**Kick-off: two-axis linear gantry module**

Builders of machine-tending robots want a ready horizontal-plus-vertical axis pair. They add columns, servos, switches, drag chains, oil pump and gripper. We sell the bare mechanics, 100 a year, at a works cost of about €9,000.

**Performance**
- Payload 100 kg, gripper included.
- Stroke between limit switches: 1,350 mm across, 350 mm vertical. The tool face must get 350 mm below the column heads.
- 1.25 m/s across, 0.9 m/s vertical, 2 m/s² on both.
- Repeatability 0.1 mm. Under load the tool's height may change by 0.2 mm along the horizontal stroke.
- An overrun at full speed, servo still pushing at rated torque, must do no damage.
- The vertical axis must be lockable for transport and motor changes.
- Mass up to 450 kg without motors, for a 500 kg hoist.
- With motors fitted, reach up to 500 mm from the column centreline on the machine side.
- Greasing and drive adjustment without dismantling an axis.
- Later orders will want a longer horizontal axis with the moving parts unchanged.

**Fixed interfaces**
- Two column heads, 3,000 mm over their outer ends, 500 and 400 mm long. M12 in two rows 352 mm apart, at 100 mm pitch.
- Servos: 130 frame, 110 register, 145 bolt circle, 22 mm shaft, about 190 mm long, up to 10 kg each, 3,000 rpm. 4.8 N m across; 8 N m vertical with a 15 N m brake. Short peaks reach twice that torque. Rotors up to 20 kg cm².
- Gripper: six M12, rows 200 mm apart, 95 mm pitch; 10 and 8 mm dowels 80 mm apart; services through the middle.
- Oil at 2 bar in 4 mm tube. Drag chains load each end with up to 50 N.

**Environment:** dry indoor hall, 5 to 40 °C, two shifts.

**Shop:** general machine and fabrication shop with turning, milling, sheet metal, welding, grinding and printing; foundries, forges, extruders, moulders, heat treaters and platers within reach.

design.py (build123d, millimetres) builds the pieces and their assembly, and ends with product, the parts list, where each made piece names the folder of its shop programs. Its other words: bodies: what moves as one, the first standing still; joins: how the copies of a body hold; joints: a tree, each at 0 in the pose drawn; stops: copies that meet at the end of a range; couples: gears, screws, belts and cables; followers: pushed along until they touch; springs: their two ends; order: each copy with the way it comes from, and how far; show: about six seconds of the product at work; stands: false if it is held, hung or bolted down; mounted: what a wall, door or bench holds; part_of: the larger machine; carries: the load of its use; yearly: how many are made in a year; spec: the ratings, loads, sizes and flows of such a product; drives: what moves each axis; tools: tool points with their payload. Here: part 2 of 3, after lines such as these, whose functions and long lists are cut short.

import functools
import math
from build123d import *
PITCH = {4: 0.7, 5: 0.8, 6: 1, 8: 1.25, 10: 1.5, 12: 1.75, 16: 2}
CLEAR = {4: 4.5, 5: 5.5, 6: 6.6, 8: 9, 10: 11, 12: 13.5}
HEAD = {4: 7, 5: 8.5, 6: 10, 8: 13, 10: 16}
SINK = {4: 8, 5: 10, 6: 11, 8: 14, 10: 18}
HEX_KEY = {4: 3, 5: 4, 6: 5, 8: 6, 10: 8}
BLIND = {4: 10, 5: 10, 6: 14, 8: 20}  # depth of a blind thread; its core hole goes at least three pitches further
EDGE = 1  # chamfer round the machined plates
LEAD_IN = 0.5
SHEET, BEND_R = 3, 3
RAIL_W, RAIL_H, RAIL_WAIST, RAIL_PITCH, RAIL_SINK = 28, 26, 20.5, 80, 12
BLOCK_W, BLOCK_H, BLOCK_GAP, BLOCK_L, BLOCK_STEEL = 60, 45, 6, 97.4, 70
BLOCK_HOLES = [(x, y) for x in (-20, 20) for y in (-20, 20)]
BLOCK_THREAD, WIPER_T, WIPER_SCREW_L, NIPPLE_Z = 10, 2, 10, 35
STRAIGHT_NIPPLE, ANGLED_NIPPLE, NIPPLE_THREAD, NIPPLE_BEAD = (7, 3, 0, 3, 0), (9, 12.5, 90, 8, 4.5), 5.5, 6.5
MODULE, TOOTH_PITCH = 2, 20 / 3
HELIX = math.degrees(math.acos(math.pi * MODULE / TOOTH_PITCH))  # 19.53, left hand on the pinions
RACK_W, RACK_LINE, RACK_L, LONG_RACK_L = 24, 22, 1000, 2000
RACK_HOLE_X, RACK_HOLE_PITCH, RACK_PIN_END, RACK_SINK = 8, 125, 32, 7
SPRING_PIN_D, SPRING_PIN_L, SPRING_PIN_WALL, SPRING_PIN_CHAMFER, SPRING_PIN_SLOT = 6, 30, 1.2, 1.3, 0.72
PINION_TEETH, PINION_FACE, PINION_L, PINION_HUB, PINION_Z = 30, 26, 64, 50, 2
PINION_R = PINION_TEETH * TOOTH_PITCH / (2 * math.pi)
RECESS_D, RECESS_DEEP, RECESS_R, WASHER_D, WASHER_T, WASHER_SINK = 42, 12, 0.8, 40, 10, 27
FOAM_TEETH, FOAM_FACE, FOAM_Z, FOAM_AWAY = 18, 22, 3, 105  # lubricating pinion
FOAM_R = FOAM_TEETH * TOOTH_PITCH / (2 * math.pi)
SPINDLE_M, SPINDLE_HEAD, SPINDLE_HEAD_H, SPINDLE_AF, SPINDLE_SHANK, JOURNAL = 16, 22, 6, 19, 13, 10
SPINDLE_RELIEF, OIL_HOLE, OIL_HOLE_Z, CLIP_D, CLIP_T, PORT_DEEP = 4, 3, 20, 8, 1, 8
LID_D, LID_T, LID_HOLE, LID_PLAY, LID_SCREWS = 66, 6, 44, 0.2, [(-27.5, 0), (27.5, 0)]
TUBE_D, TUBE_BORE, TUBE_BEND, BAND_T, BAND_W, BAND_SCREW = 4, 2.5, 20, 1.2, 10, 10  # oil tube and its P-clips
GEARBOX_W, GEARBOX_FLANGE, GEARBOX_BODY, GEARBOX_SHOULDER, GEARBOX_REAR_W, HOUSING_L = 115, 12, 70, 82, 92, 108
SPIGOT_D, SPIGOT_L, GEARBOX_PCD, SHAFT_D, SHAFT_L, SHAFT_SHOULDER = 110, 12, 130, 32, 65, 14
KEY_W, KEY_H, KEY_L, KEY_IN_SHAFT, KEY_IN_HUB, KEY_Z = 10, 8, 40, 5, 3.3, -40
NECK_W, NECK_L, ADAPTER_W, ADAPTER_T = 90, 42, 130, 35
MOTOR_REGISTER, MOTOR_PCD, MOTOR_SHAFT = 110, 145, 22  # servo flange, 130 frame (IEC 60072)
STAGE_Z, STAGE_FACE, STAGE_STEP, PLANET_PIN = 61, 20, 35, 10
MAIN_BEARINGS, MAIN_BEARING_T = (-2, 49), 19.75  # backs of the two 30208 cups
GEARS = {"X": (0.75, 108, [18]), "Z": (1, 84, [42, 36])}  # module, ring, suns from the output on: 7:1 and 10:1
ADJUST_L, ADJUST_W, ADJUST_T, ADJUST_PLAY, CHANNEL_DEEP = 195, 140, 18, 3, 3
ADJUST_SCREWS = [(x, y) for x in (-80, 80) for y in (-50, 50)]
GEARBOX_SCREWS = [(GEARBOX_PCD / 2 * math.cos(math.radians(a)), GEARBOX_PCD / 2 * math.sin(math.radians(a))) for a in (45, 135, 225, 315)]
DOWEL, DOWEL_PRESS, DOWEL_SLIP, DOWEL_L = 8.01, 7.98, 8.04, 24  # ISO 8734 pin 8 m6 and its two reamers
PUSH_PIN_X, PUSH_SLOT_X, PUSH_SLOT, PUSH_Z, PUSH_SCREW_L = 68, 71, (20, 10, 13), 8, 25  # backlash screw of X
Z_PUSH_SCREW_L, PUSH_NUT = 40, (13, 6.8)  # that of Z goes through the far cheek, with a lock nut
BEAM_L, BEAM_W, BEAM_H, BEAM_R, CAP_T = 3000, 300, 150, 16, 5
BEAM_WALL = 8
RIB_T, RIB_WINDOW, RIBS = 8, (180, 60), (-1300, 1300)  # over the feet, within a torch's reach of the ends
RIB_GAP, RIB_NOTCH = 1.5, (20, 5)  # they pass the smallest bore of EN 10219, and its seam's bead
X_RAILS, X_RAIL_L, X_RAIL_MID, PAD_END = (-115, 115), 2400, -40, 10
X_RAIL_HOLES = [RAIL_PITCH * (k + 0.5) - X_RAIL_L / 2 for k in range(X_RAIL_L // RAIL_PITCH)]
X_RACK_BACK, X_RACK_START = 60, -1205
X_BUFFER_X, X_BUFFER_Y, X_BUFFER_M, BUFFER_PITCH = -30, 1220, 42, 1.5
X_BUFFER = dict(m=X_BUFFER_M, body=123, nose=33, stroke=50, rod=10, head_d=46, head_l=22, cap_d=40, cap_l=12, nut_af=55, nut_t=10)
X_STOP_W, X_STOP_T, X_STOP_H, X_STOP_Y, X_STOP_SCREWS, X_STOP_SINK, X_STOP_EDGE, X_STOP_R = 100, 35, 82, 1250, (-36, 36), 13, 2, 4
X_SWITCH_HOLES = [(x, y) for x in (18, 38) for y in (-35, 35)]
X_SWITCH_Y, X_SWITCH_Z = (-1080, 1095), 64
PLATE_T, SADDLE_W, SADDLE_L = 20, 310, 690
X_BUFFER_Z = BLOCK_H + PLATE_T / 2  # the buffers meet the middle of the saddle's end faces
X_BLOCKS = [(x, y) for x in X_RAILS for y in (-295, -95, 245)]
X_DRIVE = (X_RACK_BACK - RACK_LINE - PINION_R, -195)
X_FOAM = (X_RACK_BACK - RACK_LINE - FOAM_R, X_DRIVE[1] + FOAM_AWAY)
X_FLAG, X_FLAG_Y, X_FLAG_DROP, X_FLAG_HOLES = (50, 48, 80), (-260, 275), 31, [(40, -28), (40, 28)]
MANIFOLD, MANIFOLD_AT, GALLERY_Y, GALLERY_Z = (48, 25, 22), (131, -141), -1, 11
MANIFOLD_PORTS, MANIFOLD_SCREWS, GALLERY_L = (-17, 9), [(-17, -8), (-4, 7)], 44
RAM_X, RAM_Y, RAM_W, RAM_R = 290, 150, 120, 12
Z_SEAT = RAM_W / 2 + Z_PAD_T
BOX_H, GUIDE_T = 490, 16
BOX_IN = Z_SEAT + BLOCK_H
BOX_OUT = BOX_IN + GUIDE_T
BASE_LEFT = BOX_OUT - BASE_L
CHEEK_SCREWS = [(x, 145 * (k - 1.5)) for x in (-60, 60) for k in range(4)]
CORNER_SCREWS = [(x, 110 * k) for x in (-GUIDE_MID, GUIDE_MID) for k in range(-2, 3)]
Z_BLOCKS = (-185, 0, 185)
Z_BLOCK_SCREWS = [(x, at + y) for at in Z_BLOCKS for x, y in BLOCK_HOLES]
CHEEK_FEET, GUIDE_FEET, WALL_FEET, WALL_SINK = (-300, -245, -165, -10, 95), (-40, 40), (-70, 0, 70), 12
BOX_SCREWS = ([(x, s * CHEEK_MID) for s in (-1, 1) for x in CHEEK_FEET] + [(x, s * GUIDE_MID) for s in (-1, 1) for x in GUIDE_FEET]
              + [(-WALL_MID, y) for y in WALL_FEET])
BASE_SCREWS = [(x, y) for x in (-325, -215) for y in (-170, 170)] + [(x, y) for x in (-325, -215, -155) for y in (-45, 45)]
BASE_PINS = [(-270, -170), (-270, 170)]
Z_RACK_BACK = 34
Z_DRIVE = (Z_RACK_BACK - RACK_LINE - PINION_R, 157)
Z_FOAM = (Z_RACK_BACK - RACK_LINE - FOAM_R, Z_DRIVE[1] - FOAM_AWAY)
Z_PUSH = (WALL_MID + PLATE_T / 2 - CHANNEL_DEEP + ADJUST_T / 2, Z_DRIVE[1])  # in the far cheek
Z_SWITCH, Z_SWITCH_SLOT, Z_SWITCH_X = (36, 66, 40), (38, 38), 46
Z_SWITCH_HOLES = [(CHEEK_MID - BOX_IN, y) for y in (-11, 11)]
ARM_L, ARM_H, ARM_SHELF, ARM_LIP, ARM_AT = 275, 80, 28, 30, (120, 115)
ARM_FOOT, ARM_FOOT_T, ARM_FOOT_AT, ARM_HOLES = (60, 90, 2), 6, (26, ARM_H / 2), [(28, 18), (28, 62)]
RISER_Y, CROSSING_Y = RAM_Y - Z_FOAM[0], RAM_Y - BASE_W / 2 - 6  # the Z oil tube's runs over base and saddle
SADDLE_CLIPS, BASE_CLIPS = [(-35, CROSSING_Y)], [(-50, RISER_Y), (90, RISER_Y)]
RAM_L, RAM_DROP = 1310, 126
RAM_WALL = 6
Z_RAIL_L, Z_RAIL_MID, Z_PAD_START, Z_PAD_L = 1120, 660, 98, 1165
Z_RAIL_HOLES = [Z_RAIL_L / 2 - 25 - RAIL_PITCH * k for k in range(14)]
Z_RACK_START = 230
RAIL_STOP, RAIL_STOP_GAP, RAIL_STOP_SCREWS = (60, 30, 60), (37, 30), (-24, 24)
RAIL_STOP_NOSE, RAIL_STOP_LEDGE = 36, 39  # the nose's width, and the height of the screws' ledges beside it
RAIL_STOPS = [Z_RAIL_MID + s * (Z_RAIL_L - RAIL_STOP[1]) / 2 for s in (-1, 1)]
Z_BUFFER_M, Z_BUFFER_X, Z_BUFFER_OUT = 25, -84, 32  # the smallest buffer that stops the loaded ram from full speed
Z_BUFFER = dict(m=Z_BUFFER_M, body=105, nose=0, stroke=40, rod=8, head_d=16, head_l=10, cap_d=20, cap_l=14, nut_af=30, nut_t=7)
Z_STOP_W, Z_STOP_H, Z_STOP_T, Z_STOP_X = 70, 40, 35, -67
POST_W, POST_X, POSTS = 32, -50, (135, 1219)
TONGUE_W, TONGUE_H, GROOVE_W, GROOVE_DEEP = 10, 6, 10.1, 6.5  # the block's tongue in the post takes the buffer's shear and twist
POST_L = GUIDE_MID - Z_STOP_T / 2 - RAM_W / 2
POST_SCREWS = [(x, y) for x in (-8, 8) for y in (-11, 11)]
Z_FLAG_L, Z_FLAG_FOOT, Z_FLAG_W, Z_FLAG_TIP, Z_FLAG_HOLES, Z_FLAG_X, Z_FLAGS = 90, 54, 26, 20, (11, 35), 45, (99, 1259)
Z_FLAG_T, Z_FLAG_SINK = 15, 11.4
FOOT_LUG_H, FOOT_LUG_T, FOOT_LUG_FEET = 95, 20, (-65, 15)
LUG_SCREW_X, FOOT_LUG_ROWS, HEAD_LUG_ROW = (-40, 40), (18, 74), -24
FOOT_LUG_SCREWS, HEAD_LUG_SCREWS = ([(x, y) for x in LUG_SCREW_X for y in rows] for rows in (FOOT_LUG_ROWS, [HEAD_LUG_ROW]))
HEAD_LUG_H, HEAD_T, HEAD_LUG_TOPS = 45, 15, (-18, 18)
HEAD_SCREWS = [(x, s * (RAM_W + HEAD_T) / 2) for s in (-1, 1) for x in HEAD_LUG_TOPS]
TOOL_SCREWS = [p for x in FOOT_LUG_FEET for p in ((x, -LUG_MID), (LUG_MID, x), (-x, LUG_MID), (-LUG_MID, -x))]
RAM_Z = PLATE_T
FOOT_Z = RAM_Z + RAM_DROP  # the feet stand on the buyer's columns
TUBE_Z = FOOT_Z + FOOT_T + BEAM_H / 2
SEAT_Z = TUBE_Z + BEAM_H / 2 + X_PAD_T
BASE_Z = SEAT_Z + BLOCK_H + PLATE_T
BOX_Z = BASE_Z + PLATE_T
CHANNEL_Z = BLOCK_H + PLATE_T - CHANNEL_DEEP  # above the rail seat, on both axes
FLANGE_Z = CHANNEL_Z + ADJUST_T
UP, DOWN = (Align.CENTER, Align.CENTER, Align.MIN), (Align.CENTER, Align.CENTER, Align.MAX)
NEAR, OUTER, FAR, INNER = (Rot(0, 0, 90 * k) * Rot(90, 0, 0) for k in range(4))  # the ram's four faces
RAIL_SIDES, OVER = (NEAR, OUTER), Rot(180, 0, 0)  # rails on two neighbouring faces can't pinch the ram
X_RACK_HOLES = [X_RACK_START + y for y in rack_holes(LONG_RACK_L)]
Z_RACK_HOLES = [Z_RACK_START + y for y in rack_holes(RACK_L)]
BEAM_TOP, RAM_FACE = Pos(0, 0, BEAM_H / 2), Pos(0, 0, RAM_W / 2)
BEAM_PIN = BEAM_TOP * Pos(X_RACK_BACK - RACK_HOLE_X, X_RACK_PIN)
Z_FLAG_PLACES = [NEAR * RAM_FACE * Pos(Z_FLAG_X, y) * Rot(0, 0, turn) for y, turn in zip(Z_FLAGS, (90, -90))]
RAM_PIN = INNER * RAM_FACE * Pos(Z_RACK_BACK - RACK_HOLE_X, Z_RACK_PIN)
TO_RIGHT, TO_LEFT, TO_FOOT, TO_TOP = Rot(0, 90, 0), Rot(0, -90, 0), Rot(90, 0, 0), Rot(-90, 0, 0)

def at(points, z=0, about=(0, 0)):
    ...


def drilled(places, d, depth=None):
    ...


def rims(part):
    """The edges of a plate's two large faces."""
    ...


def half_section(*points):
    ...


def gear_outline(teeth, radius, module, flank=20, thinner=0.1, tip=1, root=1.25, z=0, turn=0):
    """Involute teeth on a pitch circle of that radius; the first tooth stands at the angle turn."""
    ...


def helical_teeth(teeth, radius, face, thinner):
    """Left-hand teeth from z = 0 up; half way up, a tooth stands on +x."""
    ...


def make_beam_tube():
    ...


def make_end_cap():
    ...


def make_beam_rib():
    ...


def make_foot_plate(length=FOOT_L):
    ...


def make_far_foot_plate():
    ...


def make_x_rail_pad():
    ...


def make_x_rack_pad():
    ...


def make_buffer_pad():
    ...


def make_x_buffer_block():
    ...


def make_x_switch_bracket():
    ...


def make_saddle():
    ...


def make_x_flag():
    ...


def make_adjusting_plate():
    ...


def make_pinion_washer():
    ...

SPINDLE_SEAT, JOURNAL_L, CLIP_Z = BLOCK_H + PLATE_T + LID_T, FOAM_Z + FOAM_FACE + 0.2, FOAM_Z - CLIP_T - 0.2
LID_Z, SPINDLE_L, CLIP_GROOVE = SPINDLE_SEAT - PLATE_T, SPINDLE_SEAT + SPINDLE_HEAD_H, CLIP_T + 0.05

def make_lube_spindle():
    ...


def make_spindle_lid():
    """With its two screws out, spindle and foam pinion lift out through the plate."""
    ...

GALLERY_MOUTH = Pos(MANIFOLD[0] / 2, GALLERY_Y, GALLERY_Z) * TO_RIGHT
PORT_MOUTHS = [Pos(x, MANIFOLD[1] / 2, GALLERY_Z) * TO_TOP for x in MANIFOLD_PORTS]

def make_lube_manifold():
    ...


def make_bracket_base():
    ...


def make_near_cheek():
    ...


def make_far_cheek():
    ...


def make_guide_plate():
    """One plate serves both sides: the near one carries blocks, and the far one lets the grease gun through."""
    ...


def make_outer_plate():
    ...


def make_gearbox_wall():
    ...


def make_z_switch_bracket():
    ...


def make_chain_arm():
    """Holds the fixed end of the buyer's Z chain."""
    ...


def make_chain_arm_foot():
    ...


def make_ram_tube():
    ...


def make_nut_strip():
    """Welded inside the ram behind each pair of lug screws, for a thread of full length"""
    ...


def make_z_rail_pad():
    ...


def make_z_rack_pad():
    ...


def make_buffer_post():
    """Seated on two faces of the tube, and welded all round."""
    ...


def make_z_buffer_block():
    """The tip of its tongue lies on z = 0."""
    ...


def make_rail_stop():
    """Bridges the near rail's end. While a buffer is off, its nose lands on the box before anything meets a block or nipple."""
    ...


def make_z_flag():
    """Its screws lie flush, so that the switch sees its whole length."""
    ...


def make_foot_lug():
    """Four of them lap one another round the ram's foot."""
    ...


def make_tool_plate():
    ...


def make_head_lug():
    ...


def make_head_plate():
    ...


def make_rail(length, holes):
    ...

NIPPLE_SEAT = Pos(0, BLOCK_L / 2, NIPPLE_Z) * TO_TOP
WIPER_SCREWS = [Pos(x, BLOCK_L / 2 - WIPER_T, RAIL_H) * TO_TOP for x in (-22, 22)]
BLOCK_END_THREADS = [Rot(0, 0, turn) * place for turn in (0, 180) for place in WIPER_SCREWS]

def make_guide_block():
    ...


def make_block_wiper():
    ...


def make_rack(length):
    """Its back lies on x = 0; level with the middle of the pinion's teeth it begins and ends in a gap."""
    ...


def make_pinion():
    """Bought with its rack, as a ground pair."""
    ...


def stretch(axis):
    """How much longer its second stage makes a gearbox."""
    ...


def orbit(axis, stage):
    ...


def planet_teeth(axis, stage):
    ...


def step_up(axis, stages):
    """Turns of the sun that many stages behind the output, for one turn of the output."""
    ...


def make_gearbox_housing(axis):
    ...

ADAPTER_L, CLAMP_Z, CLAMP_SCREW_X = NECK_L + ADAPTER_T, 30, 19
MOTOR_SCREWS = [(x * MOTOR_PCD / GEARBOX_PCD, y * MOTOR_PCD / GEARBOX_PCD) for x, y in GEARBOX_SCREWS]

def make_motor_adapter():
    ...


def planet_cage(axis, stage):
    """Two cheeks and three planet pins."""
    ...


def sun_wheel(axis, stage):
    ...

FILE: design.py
def make_output_shaft(axis):
    front, rear = MAIN_BEARINGS[0] + MAIN_BEARING_T, MAIN_BEARINGS[1] - MAIN_BEARING_T
    r = SHAFT_D / 2 - 0.01
    with BuildPart() as shaft:
        revolve(half_section((0, -SHAFT_L), (r - EDGE, -SHAFT_L), (r, EDGE - SHAFT_L), (r, -SHAFT_SHOULDER), (20, -SHAFT_SHOULDER), (20, front), (25, front),
                             (25, rear), (20, rear), (20, STAGE_Z - 4), (0, STAGE_Z - 4)), Axis.Z)
        add(planet_cage(axis, 0))
        with BuildSketch(Plane.YZ.offset(SHAFT_D / 2 - KEY_IN_SHAFT)):
            with Locations((0, KEY_Z)):
                SlotOverall(KEY_L, KEY_W, rotation=90)
        extrude(amount=KEY_H, mode=Mode.SUBTRACT)
        drilled([(0, 0, -SHAFT_L)], 12, 28)
    return shaft.part


def make_middle_carrier(axis):
    with BuildPart() as carrier:
        add(sun_wheel(axis, 0))
        add(planet_cage(axis, 1))
    return carrier.part


def make_planet(axis, stage):
    teeth, module = planet_teeth(axis, stage), GEARS[axis][0]
    with BuildPart() as planet:
        extrude(gear_outline(teeth, module * teeth / 2, module, turn=180 - 180 / teeth), amount=STAGE_FACE, dir=(0, 0, 1))
        Hole(PLANET_PIN / 2)
    return planet.part


def make_input_hub(axis):
    """The first sun, and the slit hub that grips the motor's shaft."""
    end = HOUSING_L + stretch(axis)
    with BuildPart() as hub:
        revolve(half_section((0, end - 17), (21, end - 17), (21, end - 14), (17.5, end - 14), (17.5, end + 18), (28, end + 18), (28, end + NECK_L),
                             (15, end + NECK_L), (15, end + 55), (MOTOR_SHAFT / 2 + EDGE, end + 55), (MOTOR_SHAFT / 2, end + 55 - EDGE),
                             (MOTOR_SHAFT / 2, end + 16), (0, end + 16)), Axis.Z)
        with Locations((0, 0, end + 17)):
            Box(30, 2, NECK_L, align=(Align.MIN, Align.CENTER, Align.MIN), mode=Mode.SUBTRACT)
        with Locations(Pos(CLAMP_SCREW_X, -8, end + CLAMP_Z) * TO_FOOT):
            Cylinder(SINK[8] / 2, 20, align=UP, mode=Mode.SUBTRACT)
            add(make_cap_screw(8, 20))
        add(sun_wheel(axis, len(GEARS[axis][2]) - 1))
    return hub.part


def make_bearing_cup():
    """Outer ring of a 30208; its back lies on z = 0."""
    with BuildPart() as cup:
        revolve(half_section((32.4, 0), (39, 0), (40, 1), (40, 16), (36.4, 16)), Axis.Z)
    return cup.part


def make_bearing_cone():
    """Inner ring of a 30208, with its 17 rollers."""
    with BuildPart() as cone:
        revolve(half_section((20, 1.75), (25.3, 1.75), (25.3, 4), (24.4, 4), (26.6, 16.4), (29.6, 16.4), (29.6, MAIN_BEARING_T), (20, MAIN_BEARING_T)), Axis.Z)
        with PolarLocations(30.1, 17):
            with Locations(Pos(0, 0, 10.2) * Rot(0, 12, 0)):
                Cone(4.5, 4.9, 11)
    return cone.part


def make_input_bearing_outer():
    """Outer ring of a 6007."""
    with BuildPart() as ring:
        revolve(half_section((27, 0), (31, 0), (31, 14), (27, 14)), Axis.Z)
        with Locations((0, 0, 7)):
            Torus(24.25, 4.03, mode=Mode.SUBTRACT)
    return ring.part


def make_input_bearing_inner():
    """Inner ring of a 6007, with its caged balls drawn as one ring"""
    with BuildPart() as ring:
        revolve(half_section((17.5, 0), (21.5, 0), (21.5, 14), (17.5, 14)), Axis.Z)
        with Locations((0, 0, 7)):
            Torus(24.25, 3.97)
    return ring.part


def make_lip_seal(bore, outside):
    """DIN 3760 A, as moulded: the shaft spreads its lip, and the housing squeezes its rim."""
    r, big = bore / 2, outside / 2 + 0.15
    with BuildPart() as seal:
        revolve(half_section((r + 1.5, 0), (big, 0), (big, 7), (big - 2, 7), (big - 2, 2), (r + 3, 2), (r + 2.5, 6), (r + 0.8, 6), (r - 1, 5)), Axis.Z)
    return seal.part


def make_key():
    with BuildPart() as key:
        with BuildSketch():
            SlotOverall(KEY_L, KEY_W)
        extrude(amount=KEY_H)
        chamfer(rims(key), LEAD_IN)
    return key.part


# ---- Bought: hydraulic buffers; the thread ends on z = 0, and the plunger points up
def make_buffer_body(m, body, nose, stroke, rod, **_):
    with BuildPart() as barrel:
        Cylinder(m / 2, body, align=DOWN)
        chamfer(rims(barrel), EDGE)
        if nose:
            Cylinder(m / 2 - 7, nose, align=UP)
        with Locations((0, 0, nose - 15)):
            Cylinder(rod + 0.03, stroke + 10, align=DOWN, mode=Mode.SUBTRACT)
            Cylinder(rod / 2 + 0.03, 15, align=UP, mode=Mode.SUBTRACT)
    return barrel.part


def make_buffer_rod(nose, stroke, rod, head_l, **_):
    with BuildPart() as plunger:
        with Locations((0, 0, nose - 15)):
            Cylinder(rod / 2, stroke + 15 + head_l / 2, align=UP)
            Cylinder(rod, 8, align=DOWN)  # piston
    return plunger.part


def make_buffer_head(nose, stroke, rod, head_d, head_l, **_):
    with BuildPart() as head:
        with Locations((0, 0, nose + stroke)):
            Cylinder(head_d / 2, head_l, align=UP)
            fillet(head.edges().sort_by(Axis.Z)[-1], head_l / 4)
            chamfer(head.edges().sort_by(Axis.Z)[0], head_l / 8)
            Hole(rod / 2, head_l / 2)
    return head.part


def make_buffer_knob(body, cap_d, cap_l, **_):
    with BuildPart() as knob:
        with Locations((0, 0, -body)):
            Cylinder(cap_d / 2, cap_l, align=DOWN)
        chamfer(knob.edges().sort_by(Axis.Z)[0], EDGE)
        drilled([(cap_d / 4, 0, -body - cap_l)], 3, 2)  # its locking screw
    return knob.part


SPRING_WIRE, SPRING_D, SPRING_COILS, SPRING_L = 3, 33, 8, X_BUFFER["nose"] + X_BUFFER["stroke"]


def make_buffer_spring():
    with BuildPart() as spring:
        with BuildLine():
            path = Helix((SPRING_L - SPRING_WIRE) / SPRING_COILS, SPRING_L - SPRING_WIRE, SPRING_D / 2, center=(0, 0, SPRING_WIRE / 2))
        with BuildSketch(Plane(path @ 0, z_dir=path % 0)):
            Circle(SPRING_WIRE / 2)
        sweep(is_frenet=True)
    return spring.part


def make_lock_nut(m, nut_af, nut_t, **_):
    corner = nut_af / math.sqrt(3)
    with BuildPart() as nut:
        with BuildSketch():
            RegularPolygon(corner, 6)
        extrude(amount=nut_t)
        revolve(half_section((m / 2, 0), (nut_af / 2 - 0.5, 0), (corner + 0.5, 2), (corner + 0.5, nut_t - 2), (nut_af / 2 - 0.5, nut_t), (m / 2, nut_t)),
                Axis.Z, mode=Mode.INTERSECT)
    return nut.part


# ---- Bought: lubrication and fasteners
def make_foam_pinion():
    with BuildPart() as pinion:
        add(helical_teeth(FOAM_TEETH, FOAM_R, FOAM_FACE, 0.15))
        Hole(JOURNAL / 2 + 0.1)
    return pinion.part


def make_grease_nipple(af, body, lean, z, neck):
    along = (math.sin(math.radians(lean)), 0, math.cos(math.radians(lean)))
    across = (along[2], 0, -along[0])
    with BuildPart() as nipple:
        Cylinder(3, NIPPLE_THREAD, align=DOWN)
        chamfer(nipple.edges().group_by(Axis.Z)[0], 0.6)
        with BuildSketch():
            RegularPolygon(af / 2, 6, major_radius=False, rotation=30)  # a flat faces +x
        extrude(amount=body)
        with BuildSketch(Plane(origin=(0, 0, z), x_dir=across, z_dir=(0, -1, 0))):  # half the head
            Polygon((0, 0), (3, 0), (3, neck), (2.45, neck + 1.4), (2.45, neck + 2.8), (NIPPLE_BEAD / 2, neck + 3.8), (NIPPLE_BEAD / 2, neck + 4.9),
                    (1.6, neck + 7.5), (0, neck + 7.5), align=None)
        revolve(axis=Axis((0, 0, z), along))
        with Locations(Plane(origin=(0, 0, z), x_dir=across, z_dir=along).offset(neck + 7.5)):
            Cylinder(1, 1, mode=Mode.SUBTRACT)
            with Locations((0, 0, -0.9)):
                Sphere(0.9)  # the ball that closes it
        with Locations((0, 0, -NIPPLE_THREAD)):
            Cylinder(1.25, NIPPLE_THREAD + z, align=UP, mode=Mode.SUBTRACT)
    return nipple.part


FITTING_L, ELBOW_H, ELBOW_REACH, SOCKET_DEEP, CLIP_AXIS = 16.7, 12, 18.5, 15, BAND_T + TUBE_D / 2


def fitting_stud():
    with BuildPart() as stud:
        Cylinder(3, 5, align=DOWN)
        chamfer(stud.edges().sort_by(Axis.Z)[0], 0.6)
        with BuildSketch():
            RegularPolygon(5, 6, major_radius=False)
        extrude(amount=4)
    return stud.part


def make_tube_fitting():
    with BuildPart() as fitting:
        add(fitting_stud())
        revolve(half_section((0, 0), (4.9, 0), (4.9, 14.5), (3, 14.5), (3, 15.6), (4, 15.6), (4, FITTING_L), (0, FITTING_L)), Axis.Z)
        Hole(1.5)
        drilled([(0, 0, FITTING_L)], TUBE_D, SOCKET_DEEP)
    return fitting.part


def make_tube_elbow():
    with BuildPart() as elbow:
        add(fitting_stud())
        Cylinder(4.9, ELBOW_H, align=UP)
        with Locations(Pos(-5.25, 0, ELBOW_H) * TO_RIGHT):
            Cylinder(5.25, ELBOW_REACH + 3, align=UP)
            Cylinder(4, ELBOW_REACH + 5.25, align=UP)
        Hole(1.4, ELBOW_H)
        with Locations(Pos(ELBOW_REACH, 0, ELBOW_H) * TO_RIGHT):
            Hole(1.6, ELBOW_REACH + 2)
            Hole(TUBE_D / 2, SOCKET_DEEP)
    return elbow.part


def make_oil_tube(corners):
    with BuildPart() as tube:
        with BuildLine():
            FilletPolyline(*corners, radius=TUBE_BEND)
        with BuildSketch(Plane(corners[0], z_dir=(0, 1, 0))):
            Circle(TUBE_D / 2)
            Circle(TUBE_BORE / 2, mode=Mode.SUBTRACT)
        sweep()
    return tube.part


def make_tube_clip():
    with BuildPart() as clip:
        with BuildSketch(Plane.XZ):
            Rectangle(BAND_SCREW + BAND_W / 2, 2 * BAND_T, align=Align.MIN)
            with Locations((0, CLIP_AXIS)):
                Circle(CLIP_AXIS)
                Circle(TUBE_D / 2, mode=Mode.SUBTRACT)
        extrude(amount=BAND_W / 2, both=True)
        fillet(clip.edges().filter_by(Axis.Z).group_by(Axis.X)[-1], 4)
        drilled([(BAND_SCREW, 0)], CLEAR[4])
    return clip.part


def hexagon(af, z):
    with BuildSketch(Plane.XY.offset(z)) as section:
        RegularPolygon(af / 2, 6, major_radius=False)
    return section.sketch


@functools.cache
def make_cap_screw(m, length):
    with BuildPart() as screw:
        revolve(half_section((0, -length), (m / 2 - 0.6, -length), (m / 2, 0.6 - length), (m / 2, 0), (HEAD[m] / 2, 0), (HEAD[m] / 2, 0.9 * m),
                             (HEAD[m] / 2 - 0.1 * m, m), (0, m)), Axis.Z)
        extrude(hexagon(HEX_KEY[m], m), amount=-0.55 * m, mode=Mode.SUBTRACT)
    return screw.part


def make_countersunk_screw(m, length, key):
    """ISO 10642"""
    tip, head = m / 2 - 0.1 * m, 1.12 * m
    with BuildPart() as screw:
        revolve(half_section((0, -length), (tip, -length), (m / 2, 0.1 * m - length), (m / 2, m / 2 - head), (head, 0), (0, 0)), Axis.Z)
        extrude(hexagon(key, 0), amount=-0.4 * m, mode=Mode.SUBTRACT)
    return screw.part


def make_push_screw(length):
    with BuildPart() as screw:
        Cylinder(4, length, align=DOWN)
        chamfer(screw.edges().sort_by(Axis.Z)[0], 0.6)
        extrude(hexagon(4, 0), amount=-8, mode=Mode.SUBTRACT)
    return screw.part


CLAMP_WASHER_D, CLAMP_WASHER_T = 21, 4  # DIN 7349, to bridge the slots


def make_clamp_washer():
    with BuildPart() as washer:
        Cylinder(CLAMP_WASHER_D / 2, CLAMP_WASHER_T, align=UP)
        Hole(4.2)
    return washer.part


def make_dowel(d, length):
    with BuildPart() as pin:
        Cylinder(d / 2, length, align=UP)
        chamfer(rims(pin), 0.6)
    return pin.part


def make_spring_pin_pin():
    with BuildPart() as pin:
        with Locations((0, 0, -SPRING_PIN_L / 2)):
            Cylinder(SPRING_PIN_D / 2, SPRING_PIN_L)
            chamfer(pin.edges().filter_by(GeomType.CIRCLE), SPRING_PIN_CHAMFER, 0.5 * SPRING_PIN_WALL)
            Cylinder(SPRING_PIN_D / 2 - SPRING_PIN_WALL, SPRING_PIN_L, mode=Mode.SUBTRACT)
        with Locations((0, -SPRING_PIN_D / 2, -SPRING_PIN_L / 2)):
            Box(SPRING_PIN_SLOT, SPRING_PIN_D, SPRING_PIN_L, mode=Mode.SUBTRACT)
    return pin.part


def make_e_clip():
    with BuildPart() as clip:
        with BuildSketch():
            Circle(CLIP_D)
            Circle(CLIP_D / 2, mode=Mode.SUBTRACT)
            Polygon((0, -3.2), (3, -3.4), (CLIP_D, -6), (CLIP_D, 6), (3, 3.4), (0, 3.2), align=None, mode=Mode.SUBTRACT)
        extrude(amount=CLIP_T)
    return clip.part


# ---- Places
BEAM, SEAT, BASE = Pos(0, 0, TUBE_Z), Pos(0, 0, SEAT_Z), Pos(RAM_X, RAM_Y, BASE_Z)
SADDLE, BOX, RAM = SEAT * Pos(0, 0, BLOCK_H), Pos(RAM_X, RAM_Y, BOX_Z + BOX_H / 2), Pos(RAM_X, RAM_Y, RAM_Z)
ENDS = (Rot(0, 0, 0), Rot(0, 0, 180))
Z_SEATS = [RAM * side * Pos(0, 0, Z_SEAT) for side in RAIL_SIDES]
Z_RACK_SEAT = RAM * INNER * Pos(Z_RACK_BACK, 0, Z_SEAT)
X_BLOCK_PLACES = [SEAT * Pos(x, y) * Rot(0, 0, 180 if y < X_DRIVE[1] else 0) for x, y in X_BLOCKS]
Z_BLOCK_PLACES = [BOX * side * Pos(0, y, Z_SEAT) * Rot(0, 0, 180 if y < 0 else 0) for side in RAIL_SIDES for y in Z_BLOCKS]
Z_END_NIPPLES = [place * NIPPLE_SEAT for place in Z_BLOCK_PLACES[0::3] + Z_BLOCK_PLACES[2::3]]
X_END_NIPPLES = [place * NIPPLE_SEAT for place in X_BLOCK_PLACES[0::3] + X_BLOCK_PLACES[2::3]]
# The middle blocks' nipples point sideways: on X to the saddle's edges, on Z to the holes in gearbox wall and far cheek
X_MIDDLE_NIPPLES, Z_MIDDLE_NIPPLES = ([place * NIPPLE_SEAT * end for place, end in zip(places[1::3], ENDS[::-1])] for places in (X_BLOCK_PLACES, Z_BLOCK_PLACES))
X_STOPS = [SEAT * Pos(X_BUFFER_X, 0) * end * Pos(0, -X_STOP_Y) for end in ENDS]
X_BUFFERS = [stop * Pos(0, X_STOP_Y - X_BUFFER_Y, X_BUFFER_Z) * TO_TOP for stop in X_STOPS]
Z_STOPS = [RAM * NEAR * Pos(0, y, RAM_W / 2 + POST_L) for y in POSTS]
Z_BUFFERS = [stop * Pos(Z_BUFFER_X, 0, Z_STOP_T / 2) * way * Pos(0, 0, Z_BUFFER_OUT) for stop, way in zip(Z_STOPS, (TO_TOP, TO_FOOT))]
X_SWITCHES = [BEAM * Pos(BEAM_W / 2, y, X_SWITCH_Z) * TO_RIGHT for y in X_SWITCH_Y]
Z_SWITCHES = [BASE * Pos(Z_SWITCH_X, -BOX_IN, PLATE_T + BOX_H) * Rot(0, 0, -90), BASE * Pos(Z_SWITCH_X, -BOX_IN) * Rot(0, 0, -90) * OVER]
X_FLAGS = [SADDLE * Pos(SADDLE_W / 2, y, -X_FLAG_DROP) * TO_RIGHT * Rot(0, 0, 180) for y in X_FLAG_Y]
ARM = BOX * OUTER * Pos(BOX_OUT + PLATE_T, ARM_AT[1], ARM_AT[0])
ARM_SEAT = ARM * TO_RIGHT
TUBE_CLIPS = [Pos(p) * Rot(0, 0, -90) for p in at(SADDLE_CLIPS, BASE_Z) + at(BASE_CLIPS, BOX_Z)]
LUBE = SEAT * Pos(*MANIFOLD_AT, CHANNEL_Z)
Z_PUSH_LINE = BOX * FAR * Pos(Z_PUSH)
DRIVE_FACE = {"X": SEAT, "Z": BOX * INNER * Pos(0, 0, Z_SEAT)}
RACK_START = {"X": X_RACK_START, "Z": RAM_Z + Z_RACK_START - BOX_Z - BOX_H / 2}
DRIVE_AT, FOAM_AT = {"X": X_DRIVE, "Z": Z_DRIVE}, {"X": X_FOAM, "Z": Z_FOAM}


def meshed(axis, y, radius, mid):
    """The angle at which a pinion at y, with the middle of its teeth at that height, stands in its rack."""
    gap = RACK_START[axis] + (PINION_Z + PINION_FACE / 2 - mid) * math.tan(math.radians(HELIX))
    return math.degrees(math.remainder(gap - y, TOOTH_PITCH) / radius)


TURN = {a: meshed(a, DRIVE_AT[a][1], PINION_R, PINION_Z + PINION_FACE / 2) for a in "XZ"}
PLATES = {a: DRIVE_FACE[a] * Pos(*DRIVE_AT[a], CHANNEL_Z) for a in "XZ"}
FLANGE = {a: PLATES[a] * Pos(0, 0, ADJUST_T) for a in "XZ"}
REAR = {a: FLANGE[a] * Pos(0, 0, HOUSING_L + stretch(a)) for a in "XZ"}
SPINDLES = {a: DRIVE_FACE[a] * Pos(FOAM_AT[a]) for a in "XZ"}
ELBOWS = {a: SPINDLES[a] * Pos(0, 0, SPINDLE_L) * Rot(0, 0, turn) for a, turn in (("X", 0), ("Z", -90))}
LIDS = [spindle * Pos(0, 0, LID_Z) for spindle in SPINDLES.values()]
# The oil tubes run from the manifold's outlets to the foam pinions' elbows, pushed home in their sockets
X_OUTLET, Z_OUTLET = ((LUBE * mouth * Pos(0, 0, FITTING_L - SOCKET_DEEP)).position for mouth in PORT_MOUTHS)
X_INLET, Z_INLET = ((elbow * Pos(ELBOW_REACH - SOCKET_DEEP, 0, ELBOW_H)).position for elbow in ELBOWS.values())
ROUND_BASE_X, ON_SADDLE, ON_BASE = RAM_X + BASE_LEFT - 25, BASE_Z + CLIP_AXIS, BOX_Z + CLIP_AXIS
X_OIL_RUN = [X_OUTLET, (X_OUTLET.X, X_INLET.Y, X_OUTLET.Z), X_INLET + (SOCKET_DEEP + TUBE_BEND, 0, 0), X_INLET]
Z_OIL_RUN = [Z_OUTLET, Z_OUTLET + (0, SOCKET_DEEP + TUBE_BEND, 0), (Z_OUTLET.X, CROSSING_Y, ON_SADDLE), (ROUND_BASE_X, CROSSING_Y, ON_SADDLE),
             (ROUND_BASE_X, RISER_Y, ON_BASE), (Z_INLET.X, RISER_Y, ON_BASE), Z_INLET]
BEARING_SEATS = (Pos(0, 0, MAIN_BEARINGS[0]), Pos(0, 0, MAIN_BEARINGS[1]) * OVER)


def rotor(axis, stages):
    return FLANGE[axis] * Rot(0, 0, TURN[axis] * step_up(axis, stages))


def planets(axis, stage):
    spin = -TURN[axis] * step_up(axis, stage) * GEARS[axis][1] / planet_teeth(axis, stage)
    return [rotor(axis, stage) * Rot(0, 0, a) * Pos(orbit(axis, stage), 0, STAGE_Z + stage * STAGE_STEP) * Rot(0, 0, spin) for a in (0, 120, 240)]


PINIONS = {a: rotor(a, 0) * Pos(0, 0, PINION_Z - FLANGE_Z) for a in "XZ"}


def screws(m, length, places, points, z):
    """Cap screws whose heads bear at height z, at those points of each place."""
    return [place * Pos(p) * make_cap_screw(m, length) for place in places for p in at(points, z)]


def sunk(m, length, places, points, thickness):
    return screws(m, length, places, points, thickness - m - 1)


def copies(piece, places):
    return [place * piece for place in places]


if __name__ == "__main__":
    block, wiper, nipple = make_guide_block(), make_block_wiper(), make_grease_nipple(*STRAIGHT_NIPPLE)
    angled_nipple, fitting = make_grease_nipple(*ANGLED_NIPPLE), make_tube_fitting()
    adapter, cup, cone = make_motor_adapter(), make_bearing_cup(), make_bearing_cone()
    outer_ring, inner_ring = make_input_bearing_outer(), make_input_bearing_inner()
    output_seal, input_seal = make_lip_seal(40, 62), make_lip_seal(35, 52)
    rack_pin, dowel = make_spring_pin_pin(), make_dowel(DOWEL, DOWEL_L)
    x_rails = [SEAT * Pos(x, X_RAIL_MID) * end for x, end in zip(X_RAILS, ENDS[::-1])]
    x_rack_seat = SEAT * Pos(X_RACK_BACK, 0)
    z_rails = [seat * Pos(0, Z_RAIL_MID) for seat in Z_SEATS]
    box_sides = [BOX * side * Pos(0, 0, BOX_IN) for side in (NEAR, FAR, OUTER, INNER)]
    cheeks = [BOX * side * Pos(0, 0, BOX_OUT) for side in (NEAR, FAR)]
    foot_lugs = [RAM * side * RAM_FACE for side in (NEAR, OUTER, FAR, INNER)]
    head_lugs = [RAM * side * RAM_FACE * Pos(0, RAM_L) for side in (NEAR, FAR)]
    nut_strips = [lug * Pos(0, y, -RAM_WALL) for lugs, rows in ((foot_lugs, FOOT_LUG_ROWS[::-1]), (head_lugs, [HEAD_LUG_ROW])) for y in rows for lug in lugs]
    rail_stops = [RAM * NEAR * RAM_FACE * Pos(0, y) for y in RAIL_STOPS]
    z_flags = [RAM * place for place in Z_FLAG_PLACES]
    assembly = Compound(children=[
        BEAM * make_beam_tube(),  # Beam tube-1
        *copies(make_end_cap(), [BEAM * end * Pos(0, CAP_T - BEAM_L / 2) * TO_FOOT for end in ENDS]),  # End cap
        *copies(make_beam_rib(), [BEAM * Pos(0, y + RIB_T / 2, -RIB_GAP) * TO_FOOT for y in RIBS]),  # Beam rib
        Pos(0, -BEAM_L / 2, FOOT_Z) * make_foot_plate(),  # Foot plate-1
        Pos(0, BEAM_L / 2, FOOT_Z) * ENDS[1] * make_far_foot_plate(),  # Far foot plate-1
        *copies(make_x_rail_pad(), x_rails),  # X rail pad
        x_rack_seat * Pos(-RACK_W / 2, 0) * make_x_rack_pad(),  # X rack pad-1
        *copies(make_buffer_pad(), X_STOPS),  # Buffer pad
        *copies(make_rail(X_RAIL_L, X_RAIL_HOLES), x_rails),  # X rail
        *screws(8, 25, x_rails, [(0, y) for y in X_RAIL_HOLES], RAIL_H - RAIL_SINK),  # X rail screw
        x_rack_seat * Pos(0, X_RACK_START) * make_rack(LONG_RACK_L),  # X rack-1
        *screws(6, 25, [x_rack_seat], [(-RACK_HOLE_X, y) for y in X_RACK_HOLES], RACK_W - RACK_SINK),  # X rack screw
        BEAM * BEAM_PIN * Pos(0, 0, SPRING_PIN_L - BEAM_WALL) * rack_pin,  # X rack pin-1
        *copies(make_x_buffer_block(), X_STOPS),  # X buffer block
        *screws(10, 80, X_STOPS, [(x, 0) for x in X_STOP_SCREWS], X_STOP_H - X_STOP_SINK),  # X buffer screw
        *copies(make_buffer_body(**X_BUFFER), X_BUFFERS),  # X buffer body
        *copies(make_buffer_knob(**X_BUFFER), X_BUFFERS),  # X buffer cap
        *copies(make_buffer_rod(**X_BUFFER), X_BUFFERS),  # X buffer rod
        *copies(make_buffer_head(**X_BUFFER), X_BUFFERS),  # X buffer head
        *copies(make_buffer_spring(), X_BUFFERS),  # X buffer spring
        *copies(make_lock_nut(**X_BUFFER), [stop * Pos(0, 0, X_BUFFER_Z) * way * Pos(0, 0, X_STOP_T / 2) for stop in X_STOPS for way in (TO_TOP, TO_FOOT)]),  # X buffer nut
        *copies(make_x_switch_bracket(), X_SWITCHES),  # X switch bracket
        *screws(6, 10, X_SWITCHES, X_SWITCH_HOLES, SHEET),  # X switch screw

        *copies(block, X_BLOCK_PLACES),  # X guide block
        *copies(wiper, [place * end for place in X_BLOCK_PLACES for end in ENDS]),  # X block wiper
        *copies(nipple, X_END_NIPPLES),  # X block nipple
        *copies(angled_nipple, X_MIDDLE_NIPPLES),  # X angled nipple
        SADDLE * make_saddle(),  # Saddle-1
        *sunk(8, 20, [SADDLE * Pos(p) for p in X_BLOCKS], BLOCK_HOLES, PLATE_T),  # X block screw
        *copies(make_x_flag(), X_FLAGS),  # X flag
        *screws(5, 10, X_FLAGS, X_FLAG_HOLES, SHEET),  # X flag screw
        BASE * make_bracket_base(),  # Bracket base-1
        *sunk(10, 25, [BASE], BASE_SCREWS, PLATE_T),  # Base screw
        *copies(dowel, [BASE * Pos(p) for p in at(BASE_PINS, -DOWEL_L / 2)]),  # Base dowel
        *screws(8, 25, [BASE * Pos(p) * OVER for p in BOX_SCREWS], [(0, 0)], -9),  # Box screw
        *copies(make_guide_plate(), box_sides[:2]),  # Guide plate
        box_sides[2] * make_outer_plate(),  # Outer plate-1
        box_sides[3] * make_gearbox_wall(),  # Gearbox wall-1
        *sunk(6, 20, box_sides[2:3], CORNER_SCREWS, GUIDE_T),  # Outer plate screw
        *screws(6, 20, box_sides[3:], CORNER_SCREWS, PLATE_T - WALL_SINK),  # Gearbox wall screw
        cheeks[0] * make_near_cheek(),  # Near cheek-1
        cheeks[1] * make_far_cheek(),  # Far cheek-1
        *sunk(10, 25, cheeks, CHEEK_SCREWS, PLATE_T),  # Cheek screw
        *copies(block, Z_BLOCK_PLACES),  # Z guide block
        *copies(wiper, [place * end for place in Z_BLOCK_PLACES for end in ENDS]),  # Z block wiper
        *copies(nipple, Z_END_NIPPLES),  # Z block nipple
        *copies(angled_nipple, Z_MIDDLE_NIPPLES),  # Z angled nipple
        *sunk(8, 16, box_sides[0::2], Z_BLOCK_SCREWS, GUIDE_T),  # Z block screw
        *copies(make_z_switch_bracket(), Z_SWITCHES),  # Z switch bracket
        *screws(5, 10, Z_SWITCHES, Z_SWITCH_HOLES, SHEET),  # Z switch screw
        ARM_SEAT * make_chain_arm_foot(),  # Chain arm foot-1
        ARM * Pos(ARM_FOOT_T, 0) * make_chain_arm(),  # Chain arm-1
        *screws(6, 16, [ARM_SEAT], ARM_HOLES, ARM_FOOT_T),  # Chain arm screw

        *copies(make_adjusting_plate(), PLATES.values()),  # Adjusting plate

        *copies(make_clamp_washer(), [plate * Pos(p) for plate in PLATES.values() for p in at(ADJUST_SCREWS, ADJUST_T)]),  # Clamp washer
        *screws(8, 35, PLATES.values(), ADJUST_SCREWS, ADJUST_T + CLAMP_WASHER_T),  # Clamp screw
        PLATES["X"] * Pos(PUSH_PIN_X, 0, -DOWEL_L / 2) * dowel,  # Push pin-1
        PLATES["X"] * Pos(PUSH_PIN_X + DOWEL / 2 + PUSH_SCREW_L, 0, PUSH_Z) * TO_RIGHT * make_push_screw(PUSH_SCREW_L),  # Push screw-1
        Z_PUSH_LINE * Pos(0, 0, ADJUST_L / 2 - Z_DRIVE[0] + Z_PUSH_SCREW_L) * make_push_screw(Z_PUSH_SCREW_L),  # Z push screw-1
        Z_PUSH_LINE * Pos(0, 0, BOX_OUT + PLATE_T) * make_lock_nut(8, *PUSH_NUT),  # Z push nut-1
        *sunk(8, 20, [flange * OVER for flange in FLANGE.values()], GEARBOX_SCREWS, ADJUST_T),  # Gearbox screw
        *copies(make_key(), [rotor(a, 0) * Pos(SHAFT_D / 2 - KEY_IN_SHAFT, 0, KEY_Z) * TO_RIGHT for a in "XZ"]),  # Key
        *copies(make_pinion(), PINIONS.values()),  # Pinion
        *copies(make_pinion_washer(), [pinion * Pos(0, 0, RECESS_DEEP) * OVER for pinion in PINIONS.values()]),  # Pinion washer
        *copies(make_countersunk_screw(12, 30, 8), [pinion * Pos(0, 0, RECESS_DEEP - WASHER_T + 0.06) * OVER for pinion in PINIONS.values()]),  # Pinion screw

        FLANGE["X"] * make_gearbox_housing("X"),  # X gearbox housing-1
        REAR["X"] * adapter,  # X gearbox adapter-1
        rotor("X", 0) * make_output_shaft("X"),  # X output shaft-1
        *copies(make_planet("X", 0), planets("X", 0)),  # X output planet
        rotor("X", 1) * make_input_hub("X"),  # X input hub-1
        *copies(cup, [FLANGE["X"] * seat for seat in BEARING_SEATS]),  # X bearing cup
        *copies(cone, [FLANGE["X"] * seat for seat in BEARING_SEATS]),  # X bearing cone
        REAR["X"] * OVER * outer_ring,  # X input bearing outer ring-1
        REAR["X"] * OVER * inner_ring,  # X input bearing inner ring-1
        FLANGE["X"] * Pos(0, 0, 1 - SPIGOT_L) * output_seal,  # X output seal-1
        REAR["X"] * Pos(0, 0, 9) * OVER * input_seal,  # X input seal-1

        FLANGE["Z"] * make_gearbox_housing("Z"),  # Z gearbox housing-1
        REAR["Z"] * adapter,  # Z gearbox adapter-1
        rotor("Z", 0) * make_output_shaft("Z"),  # Z output shaft-1
        *copies(make_planet("Z", 0), planets("Z", 0)),  # Z output planet
        rotor("Z", 1) * make_middle_carrier("Z"),  # Z middle carrier-1
        *copies(make_planet("Z", 1), planets("Z", 1)),  # Z input planet
        rotor("Z", 2) * make_input_hub("Z"),  # Z input hub-1
        *copies(cup, [FLANGE["Z"] * seat for seat in BEARING_SEATS]),  # Z bearing cup
        *copies(cone, [FLANGE["Z"] * seat for seat in BEARING_SEATS]),  # Z bearing cone
        REAR["Z"] * OVER * outer_ring,  # Z input bearing outer ring-1
        REAR["Z"] * OVER * inner_ring,  # Z input bearing inner ring-1
        FLANGE["Z"] * Pos(0, 0, 1 - SPIGOT_L) * output_seal,  # Z output seal-1
        REAR["Z"] * Pos(0, 0, 9) * OVER * input_seal,  # Z input seal-1

        *copies(make_spindle_lid(), LIDS),  # Spindle lid
        *screws(5, 12, LIDS, LID_SCREWS, PLATE_T),  # Lid screw
        *copies(make_lube_spindle(), SPINDLES.values()),  # Lube spindle
        *copies(make_foam_pinion(), [SPINDLES[a] * Pos(0, 0, FOAM_Z) * Rot(0, 0, meshed(a, FOAM_AT[a][1], FOAM_R, FOAM_Z + FOAM_FACE / 2)) for a in "XZ"]),  # Foam pinion
        *copies(make_e_clip(), [spindle * Pos(0, 0, CLIP_Z) for spindle in SPINDLES.values()]),  # Spindle clip
        *copies(make_tube_elbow(), ELBOWS.values()),  # Tube elbow
        LUBE * make_lube_manifold(),  # Lube manifold-1
        *screws(4, 30, [LUBE], MANIFOLD_SCREWS, MANIFOLD[2]),  # Manifold screw
        *copies(fitting, [LUBE * mouth for mouth in PORT_MOUTHS]),  # Tube fitting
        LUBE * GALLERY_MOUTH * fitting,  # Inlet fitting-1
        make_oil_tube(X_OIL_RUN),  # X oil tube-1
        make_oil_tube(Z_OIL_RUN),  # Z oil tube-1
        *copies(make_tube_clip(), TUBE_CLIPS),  # Tube clip
        *screws(4, 10, TUBE_CLIPS, [(BAND_SCREW, 0)], 2 * BAND_T),  # Tube clip screw

        RAM * make_ram_tube(),  # Ram tube-1
        *copies(make_nut_strip(), nut_strips),  # Nut strip
        *copies(make_z_rail_pad(), Z_SEATS),  # Z rail pad
        Z_RACK_SEAT * Pos(-RACK_W / 2, 0) * make_z_rack_pad(),  # Z rack pad-1
        *copies(make_buffer_post(), [RAM * NEAR * RAM_FACE * Pos(POST_X, y) for y in POSTS]),  # Buffer post
        *copies(make_rail(Z_RAIL_L, Z_RAIL_HOLES), z_rails),  # Z rail
        *screws(8, 25, z_rails, [(0, y) for y in Z_RAIL_HOLES], RAIL_H - RAIL_SINK),  # Z rail screw
        Z_RACK_SEAT * Pos(0, Z_RACK_START) * make_rack(RACK_L),  # Z rack-1
        *screws(6, 25, [Z_RACK_SEAT], [(-RACK_HOLE_X, y) for y in Z_RACK_HOLES], RACK_W - RACK_SINK),  # Z rack screw
        RAM * RAM_PIN * Pos(0, 0, SPRING_PIN_L - RAM_WALL) * rack_pin,  # Z rack pin-1
        *copies(make_rail_stop(), rail_stops),  # Rail stop
        *screws(6, 45, rail_stops, [(x, 0) for x in RAIL_STOP_SCREWS], RAIL_STOP_LEDGE),  # Rail stop screw
        *copies(make_z_buffer_block(), [stop * Pos(0, 0, -TONGUE_H) for stop in Z_STOPS]),  # Z buffer block
        *sunk(8, 40, [stop * Pos(POST_X, 0) for stop in Z_STOPS], POST_SCREWS, Z_STOP_T),  # Z buffer screw
        *copies(make_buffer_body(**Z_BUFFER), Z_BUFFERS),  # Z buffer body
        *copies(make_buffer_knob(**Z_BUFFER), Z_BUFFERS),  # Z buffer cap
        *copies(make_buffer_rod(**Z_BUFFER), Z_BUFFERS),  # Z buffer rod
        *copies(make_buffer_head(**Z_BUFFER), Z_BUFFERS),  # Z buffer head
        *copies(make_lock_nut(**Z_BUFFER), [place * Pos(0, 0, -Z_BUFFER_OUT) * way * Pos(0, 0, Z_STOP_H / 2) for place in Z_BUFFERS for way in (ENDS[0], OVER)]),  # Z buffer nut
        *copies(make_z_flag(), z_flags),  # Z flag
        *copies(make_countersunk_screw(5, 25, 3), [flag * Pos(x, 0, Z_FLAG_T - 0.1) for flag in z_flags for x in Z_FLAG_HOLES]),  # Z flag screw
        *copies(make_foot_lug(), foot_lugs),  # Foot lug
        *sunk(10, 20, foot_lugs, FOOT_LUG_SCREWS, FOOT_LUG_T),  # Foot lug screw
        RAM * Pos(0, 0, -PLATE_T) * make_tool_plate(),  # Tool plate-1
        *sunk(8, 25, [RAM * Pos(p) * OVER for p in TOOL_SCREWS], [(0, 0)], PLATE_T),  # Tool plate screw
        *copies(make_head_lug(), head_lugs),  # Head lug
        *sunk(10, 16, head_lugs, HEAD_LUG_SCREWS, HEAD_T),  # Head lug screw
        RAM * Pos(0, 0, RAM_L) * make_head_plate(),  # Head plate-1
        *sunk(6, 20, [RAM * Pos(0, 0, RAM_L)], HEAD_SCREWS, HEAD_T),  # Head plate screw
    ])


# ---- Parts lists: count and entry of each piece
# Black screws are class 12.9, zinc plated ones 8.8; screws, push screws and lube spindles are set with medium thread-locker.
S235, S355, ALUMINIUM = "mild steel S235", "structural steel S355", "aluminium 6061-T6"
SHEET_STEEL = S355
ORANGE, ZINC, BLACK, ANODISED = "#ee7a00 paint", "zinc steel", "blackened steel", "aluminium"
RAIL_SET = {"X": f"profile rail and carriages 30, standard, {X_RAIL_L} long, three blocks of 38.7 kN",
            "Z": f"profile rail and carriages 30, standard, {Z_RAIL_L} long, three blocks of 38.7 kN"}
GEARBOX = {"X": "planetary gearbox 115 frame, one stage, 7:1, 300 N m, for a 130 frame servo",
           "Z": "planetary gearbox 115 frame, two stages, 10:1, 210 N m, for a 130 frame servo"}
BUFFER = {"X": "hydraulic shock absorber M42x1.5, 50 stroke, 500 J, outside return spring",
          "Z": "high-energy hydraulic shock absorber M25x1.5, 40 stroke, 390 J, inside return spring, with positive stop"}
ANGLED = ("C, 90 degrees", 8.3)


def made(count, folder, material, finish, threads=()):
    return count, {"folder": folder, "material": material, "finish": finish, **({"threads": list(threads)} if threads else {})}


def bought(count, name, material=None, finish=None, grams=None, threads=None):
    entry = {"bought": name, "material": material, "finish": finish, "grams": grams, "threads": threads}
    return count, {key: value for key, value in entry.items() if value}


def cap_screws(count, m, length, finish=ZINC):
    return bought(count, f"ISO4762 M{m}x{length}", finish=finish)


def point(place, x=0, y=0, z=0):
    return [round(v, 3) for v in (place * Pos(x, y, z)).position]


def heading(place, x=0, y=0, z=1):
    return [round(b - a, 3) for a, b in zip(point(place), point(place, x, y, z))]


def thread(d, place, length, male=False, pitch=None):
    return {"male": male, "d": d, "pitch": pitch or PITCH[d], "from": point(place), "to": point(place, z=-length)}


def nipples(count, form="A, straight", grams=3.1):
    return bought(count, f"grease nipple M6, DIN 71412 {form}", ZINC, ZINC, grams, [thread(6, Pos(), NIPPLE_THREAD, True)])


def dowels(count):
    return bought(count, "hardened dowel pin 8 m6 x 24, steel, ISO 8734", "hardened steel, 60 HRC", "ground steel", 9.5)


def spring_pin():
    return bought(1, f"slotted spring pin ISO 8752 {SPRING_PIN_D} x {SPRING_PIN_L}, heavy duty, 26.04 kN", "spring steel", "oiled spring steel", 3.945)


def oil_tube(grams):
    count, entry = bought(1, f"calibrated polyurethane oil tube {TUBE_D} x {TUBE_BORE}, 10 bar, cut to length", "TPU", "#d8d8d0 plastic", grams)
    return count, {**entry, "tube": TUBE_D}


def racks(count, length, finish):
    return bought(count, f"helical rack module 2, 24 x 24 x {length}, right hand, hardened and ground, grade 6", "hardened steel C45", finish, 4.1 * length)


def blocks(axis, count):
    holes = [thread(8, Pos(p), BLOCK_THREAD) for p in at(BLOCK_HOLES, BLOCK_H)] + [thread(6, NIPPLE_SEAT * Pos(0, 0, -WIPER_T), PORT_DEEP - WIPER_T)]
    holes += [thread(4, place, WIPER_SCREW_L + 2) for place in BLOCK_END_THREADS]
    return {f"{axis} guide block": bought(count, RAIL_SET[axis], "bearing steel", "ground steel", 870, holes),
            f"{axis} block wiper": bought(2 * count, RAIL_SET[axis], "acetal (POM)", "#a82838 plastic", 5, [thread(4, place, WIPER_SCREW_L, True) for place in WIPER_SCREWS])}


def gearbox(axis, housing, planet, hub):
    parts = [("output planet", 3, "ground steel", planet), ("input hub", 1, "ground steel", hub), ("bearing cup", 2, "ground steel", 139), ("bearing cone", 2, "ground steel", 281),
             ("input bearing outer ring", 1, "ground steel", 70), ("input bearing inner ring", 1, "ground steel", 85)]
    parts += [("middle carrier", 1, "ground steel", 710), ("input planet", 3, "ground steel", 56)] * (axis == "Z")
    return {**{f"{axis} {name}": bought(count, GEARBOX[axis], "hardened steel", finish, grams) for name, count, finish, grams in parts},
            f"{axis} gearbox housing": bought(1, GEARBOX[axis], "hardened steel", "nickel", housing,
                                              [thread(8, Pos(p) * OVER, GEARBOX_FLANGE) for p in GEARBOX_SCREWS]),
            f"{axis} output shaft": bought(1, GEARBOX[axis], "hardened steel", "ground steel", 1480, [thread(12, Pos(0, 0, -SHAFT_L) * OVER, 28)]),
            f"{axis} gearbox adapter": bought(1, GEARBOX[axis], "aluminium", "black paint", 1500, [thread(8, Pos(p), BLIND[8]) for p in at(MOTOR_SCREWS, ADAPTER_L)]),
            **{f"{axis} {end} seal": bought(1, GEARBOX[axis], "rubber NBR", "black rubber", 15) for end in ("output", "input")}}


def buffers(axis, sizes, body, cap, rod, head, nut):
    m = sizes["m"]
    return {f"{axis} buffer body": bought(2, BUFFER[axis], "steel", BLACK, body, [thread(m, Pos(), sizes["body"], True, BUFFER_PITCH)]),
            f"{axis} buffer cap": bought(2, BUFFER[axis], "aluminium", "aluminium", cap),
            f"{axis} buffer rod": bought(2, BUFFER[axis], "hardened steel", "chrome", rod),
            f"{axis} buffer head": bought(2, BUFFER[axis], "steel", BLACK, head),
            f"{axis} buffer nut": bought(4, f"lock nut M{m}x1.5", "steel", BLACK, nut, [thread(m, OVER, sizes["nut_t"], False, BUFFER_PITCH)])}


BEAM_PIECES = {
    "Beam tube": made(1, "beam_tube", S355, ORANGE), "End cap": made(2, "end_cap", S235, ORANGE), "Beam rib": made(len(RIBS), "beam_rib", S235, ORANGE),
    "Foot plate": made(1, "foot_plate", S235, ORANGE), "Far foot plate": made(1, "far_foot_plate", S235, ORANGE),
    "X rail pad": made(2, "x_rail_pad", S235, ORANGE), "X rack pad": made(1, "x_rack_pad", S235, ORANGE),
    "Buffer pad": made(2, "buffer_pad", S235, ORANGE),
    "X rail": bought(2, RAIL_SET["X"], "bearing steel", "ground steel", round(4.47 * X_RAIL_L)), "X rail screw": cap_screws(2 * len(X_RAIL_HOLES), 8, 25, BLACK),
    "X rack": racks(1, LONG_RACK_L, "ground steel"), "X rack screw": cap_screws(len(X_RACK_HOLES), 6, 25, BLACK), "X rack pin": spring_pin(),
    "X buffer block": made(2, "x_buffer_block", S235, ZINC), "X buffer screw": cap_screws(4, 10, 80, BLACK),
    **buffers("X", X_BUFFER, 1050, 40, 65, 250, 95), "X buffer spring": bought(2, BUFFER["X"], "spring steel", "chrome", 30),
    "X switch bracket": made(2, "x_switch_bracket", SHEET_STEEL, ZINC), "X switch screw": cap_screws(8, 6, 10)}
CARRIAGE_PIECES = {
    **blocks("X", len(X_BLOCKS)), "X block nipple": nipples(len(X_END_NIPPLES)), "X angled nipple": nipples(len(X_MIDDLE_NIPPLES), *ANGLED),
    "Saddle": made(1, "saddle", ALUMINIUM, ANODISED),
    "X block screw": cap_screws(24, 8, 20), "X flag": made(2, "x_flag", SHEET_STEEL, ZINC), "X flag screw": cap_screws(4, 5, 10),
    "Bracket base": made(1, "bracket_base", ALUMINIUM, ANODISED), "Base screw": cap_screws(len(BASE_SCREWS), 10, 25), "Base dowel": dowels(2),
    "Box screw": cap_screws(len(BOX_SCREWS), 8, 25), "Guide plate": made(2, "guide_plate", ALUMINIUM, ANODISED),
    "Outer plate": made(1, "outer_plate", ALUMINIUM, ANODISED), "Outer plate screw": cap_screws(10, 6, 20),
    "Gearbox wall": made(1, "gearbox_wall", ALUMINIUM, ANODISED), "Gearbox wall screw": cap_screws(10, 6, 20),
    "Near cheek": made(1, "near_cheek", ALUMINIUM, ANODISED), "Far cheek": made(1, "far_cheek", ALUMINIUM, ANODISED), "Cheek screw": cap_screws(16, 10, 25),
    **blocks("Z", len(Z_BLOCK_PLACES)), "Z block screw": cap_screws(len(RAIL_SIDES) * len(Z_BLOCK_SCREWS), 8, 16),
    "Z block nipple": nipples(len(Z_END_NIPPLES)), "Z angled nipple": nipples(len(Z_MIDDLE_NIPPLES), *ANGLED),
    "Z switch bracket": made(2, "z_switch_bracket", SHEET_STEEL, ZINC), "Z switch screw": cap_screws(4, 5, 10),
    "Chain arm": made(1, "chain_arm", SHEET_STEEL, ZINC), "Chain arm foot": made(1, "chain_arm_foot", S235, ZINC), "Chain arm screw": cap_screws(2, 6, 16),
    "Adjusting plate": made(2, "adjusting_plate", ALUMINIUM, ANODISED), "Clamp screw": cap_screws(8, 8, 35),
    "Clamp washer": bought(8, "heavy washer 8.4 x 21 x 4, DIN 7349", "steel", ZINC, 9),
    "Push pin": dowels(1), "Push screw": bought(1, f"ISO4026 M8x{PUSH_SCREW_L}"), "Gearbox screw": cap_screws(8, 8, 20),
    "Z push screw": bought(1, f"ISO4026 M8x{Z_PUSH_SCREW_L}"), "Z push nut": bought(1, "ISO4032 M8"),
    "Key": bought(2, "parallel key DIN6885 A 10 x 8 x 40, steel C45", "steel C45", "bright steel", 24),
    "Pinion": bought(2, f"helical pinion module 2, {PINION_TEETH} teeth, left hand, {SHAFT_D} H6 bore with keyway, case-hardened and ground, grade 6",
                     "case-hardened steel 16MnCr5, 60 HRC", "ground steel", 730),
    "Pinion washer": made(2, "pinion_washer", "steel C45", BLACK), "Pinion screw": bought(2, "ISO10642 M12x30"),
    **gearbox("X", 4200, 125, 700), **gearbox("Z", 4800, 40, 890),
    "Spindle lid": made(2, "spindle_lid", ALUMINIUM, ANODISED, [thread(SPINDLE_M, Pos(0, 0, PLATE_T), PLATE_T)]), "Lid screw": cap_screws(4, 5, 12),
    "Lube spindle": made(2, "lube_spindle", "free-cutting steel 11SMnPb30", BLACK,
                         [thread(SPINDLE_M, Pos(0, 0, SPINDLE_SEAT - SPINDLE_RELIEF), PLATE_T - SPINDLE_RELIEF, True)]),
    "Foam pinion": bought(2, "lubricating pinion, open-cell polyurethane, module 2, 18 teeth, left hand", "polyurethane", "#c8b88a plastic", 9),
    "Spindle clip": bought(2, f"DIN6799 {CLIP_D}"),
    "Tube elbow": bought(2, "push-in elbow M6 for 4 mm oil tube", "brass", "nickel", 7, [thread(6, Pos(), 5, True)]),
    "Tube fitting": bought(2, "push-in metering fitting M6 for 4 mm oil tube, straight, non-return", "brass", "nickel", 8, [thread(6, Pos(), 5, True)]),
    "X oil tube": oil_tube(1.1), "Z oil tube": oil_tube(9.2),
    "Tube clip": bought(len(TUBE_CLIPS), "nylon P-clip 4 mm, 10 wide, M4, black", "PA6", "black plastic", 0.55), "Tube clip screw": cap_screws(len(TUBE_CLIPS), 4, 10),
    "Lube manifold": made(1, "lube_manifold", ALUMINIUM, ANODISED), "Manifold screw": cap_screws(2, 4, 30),
    "Inlet fitting": bought(1, "push-in fitting M6 for 4 mm oil tube, straight, 10 bar", "brass", "nickel", 8, [thread(6, Pos(), 5, True)])}
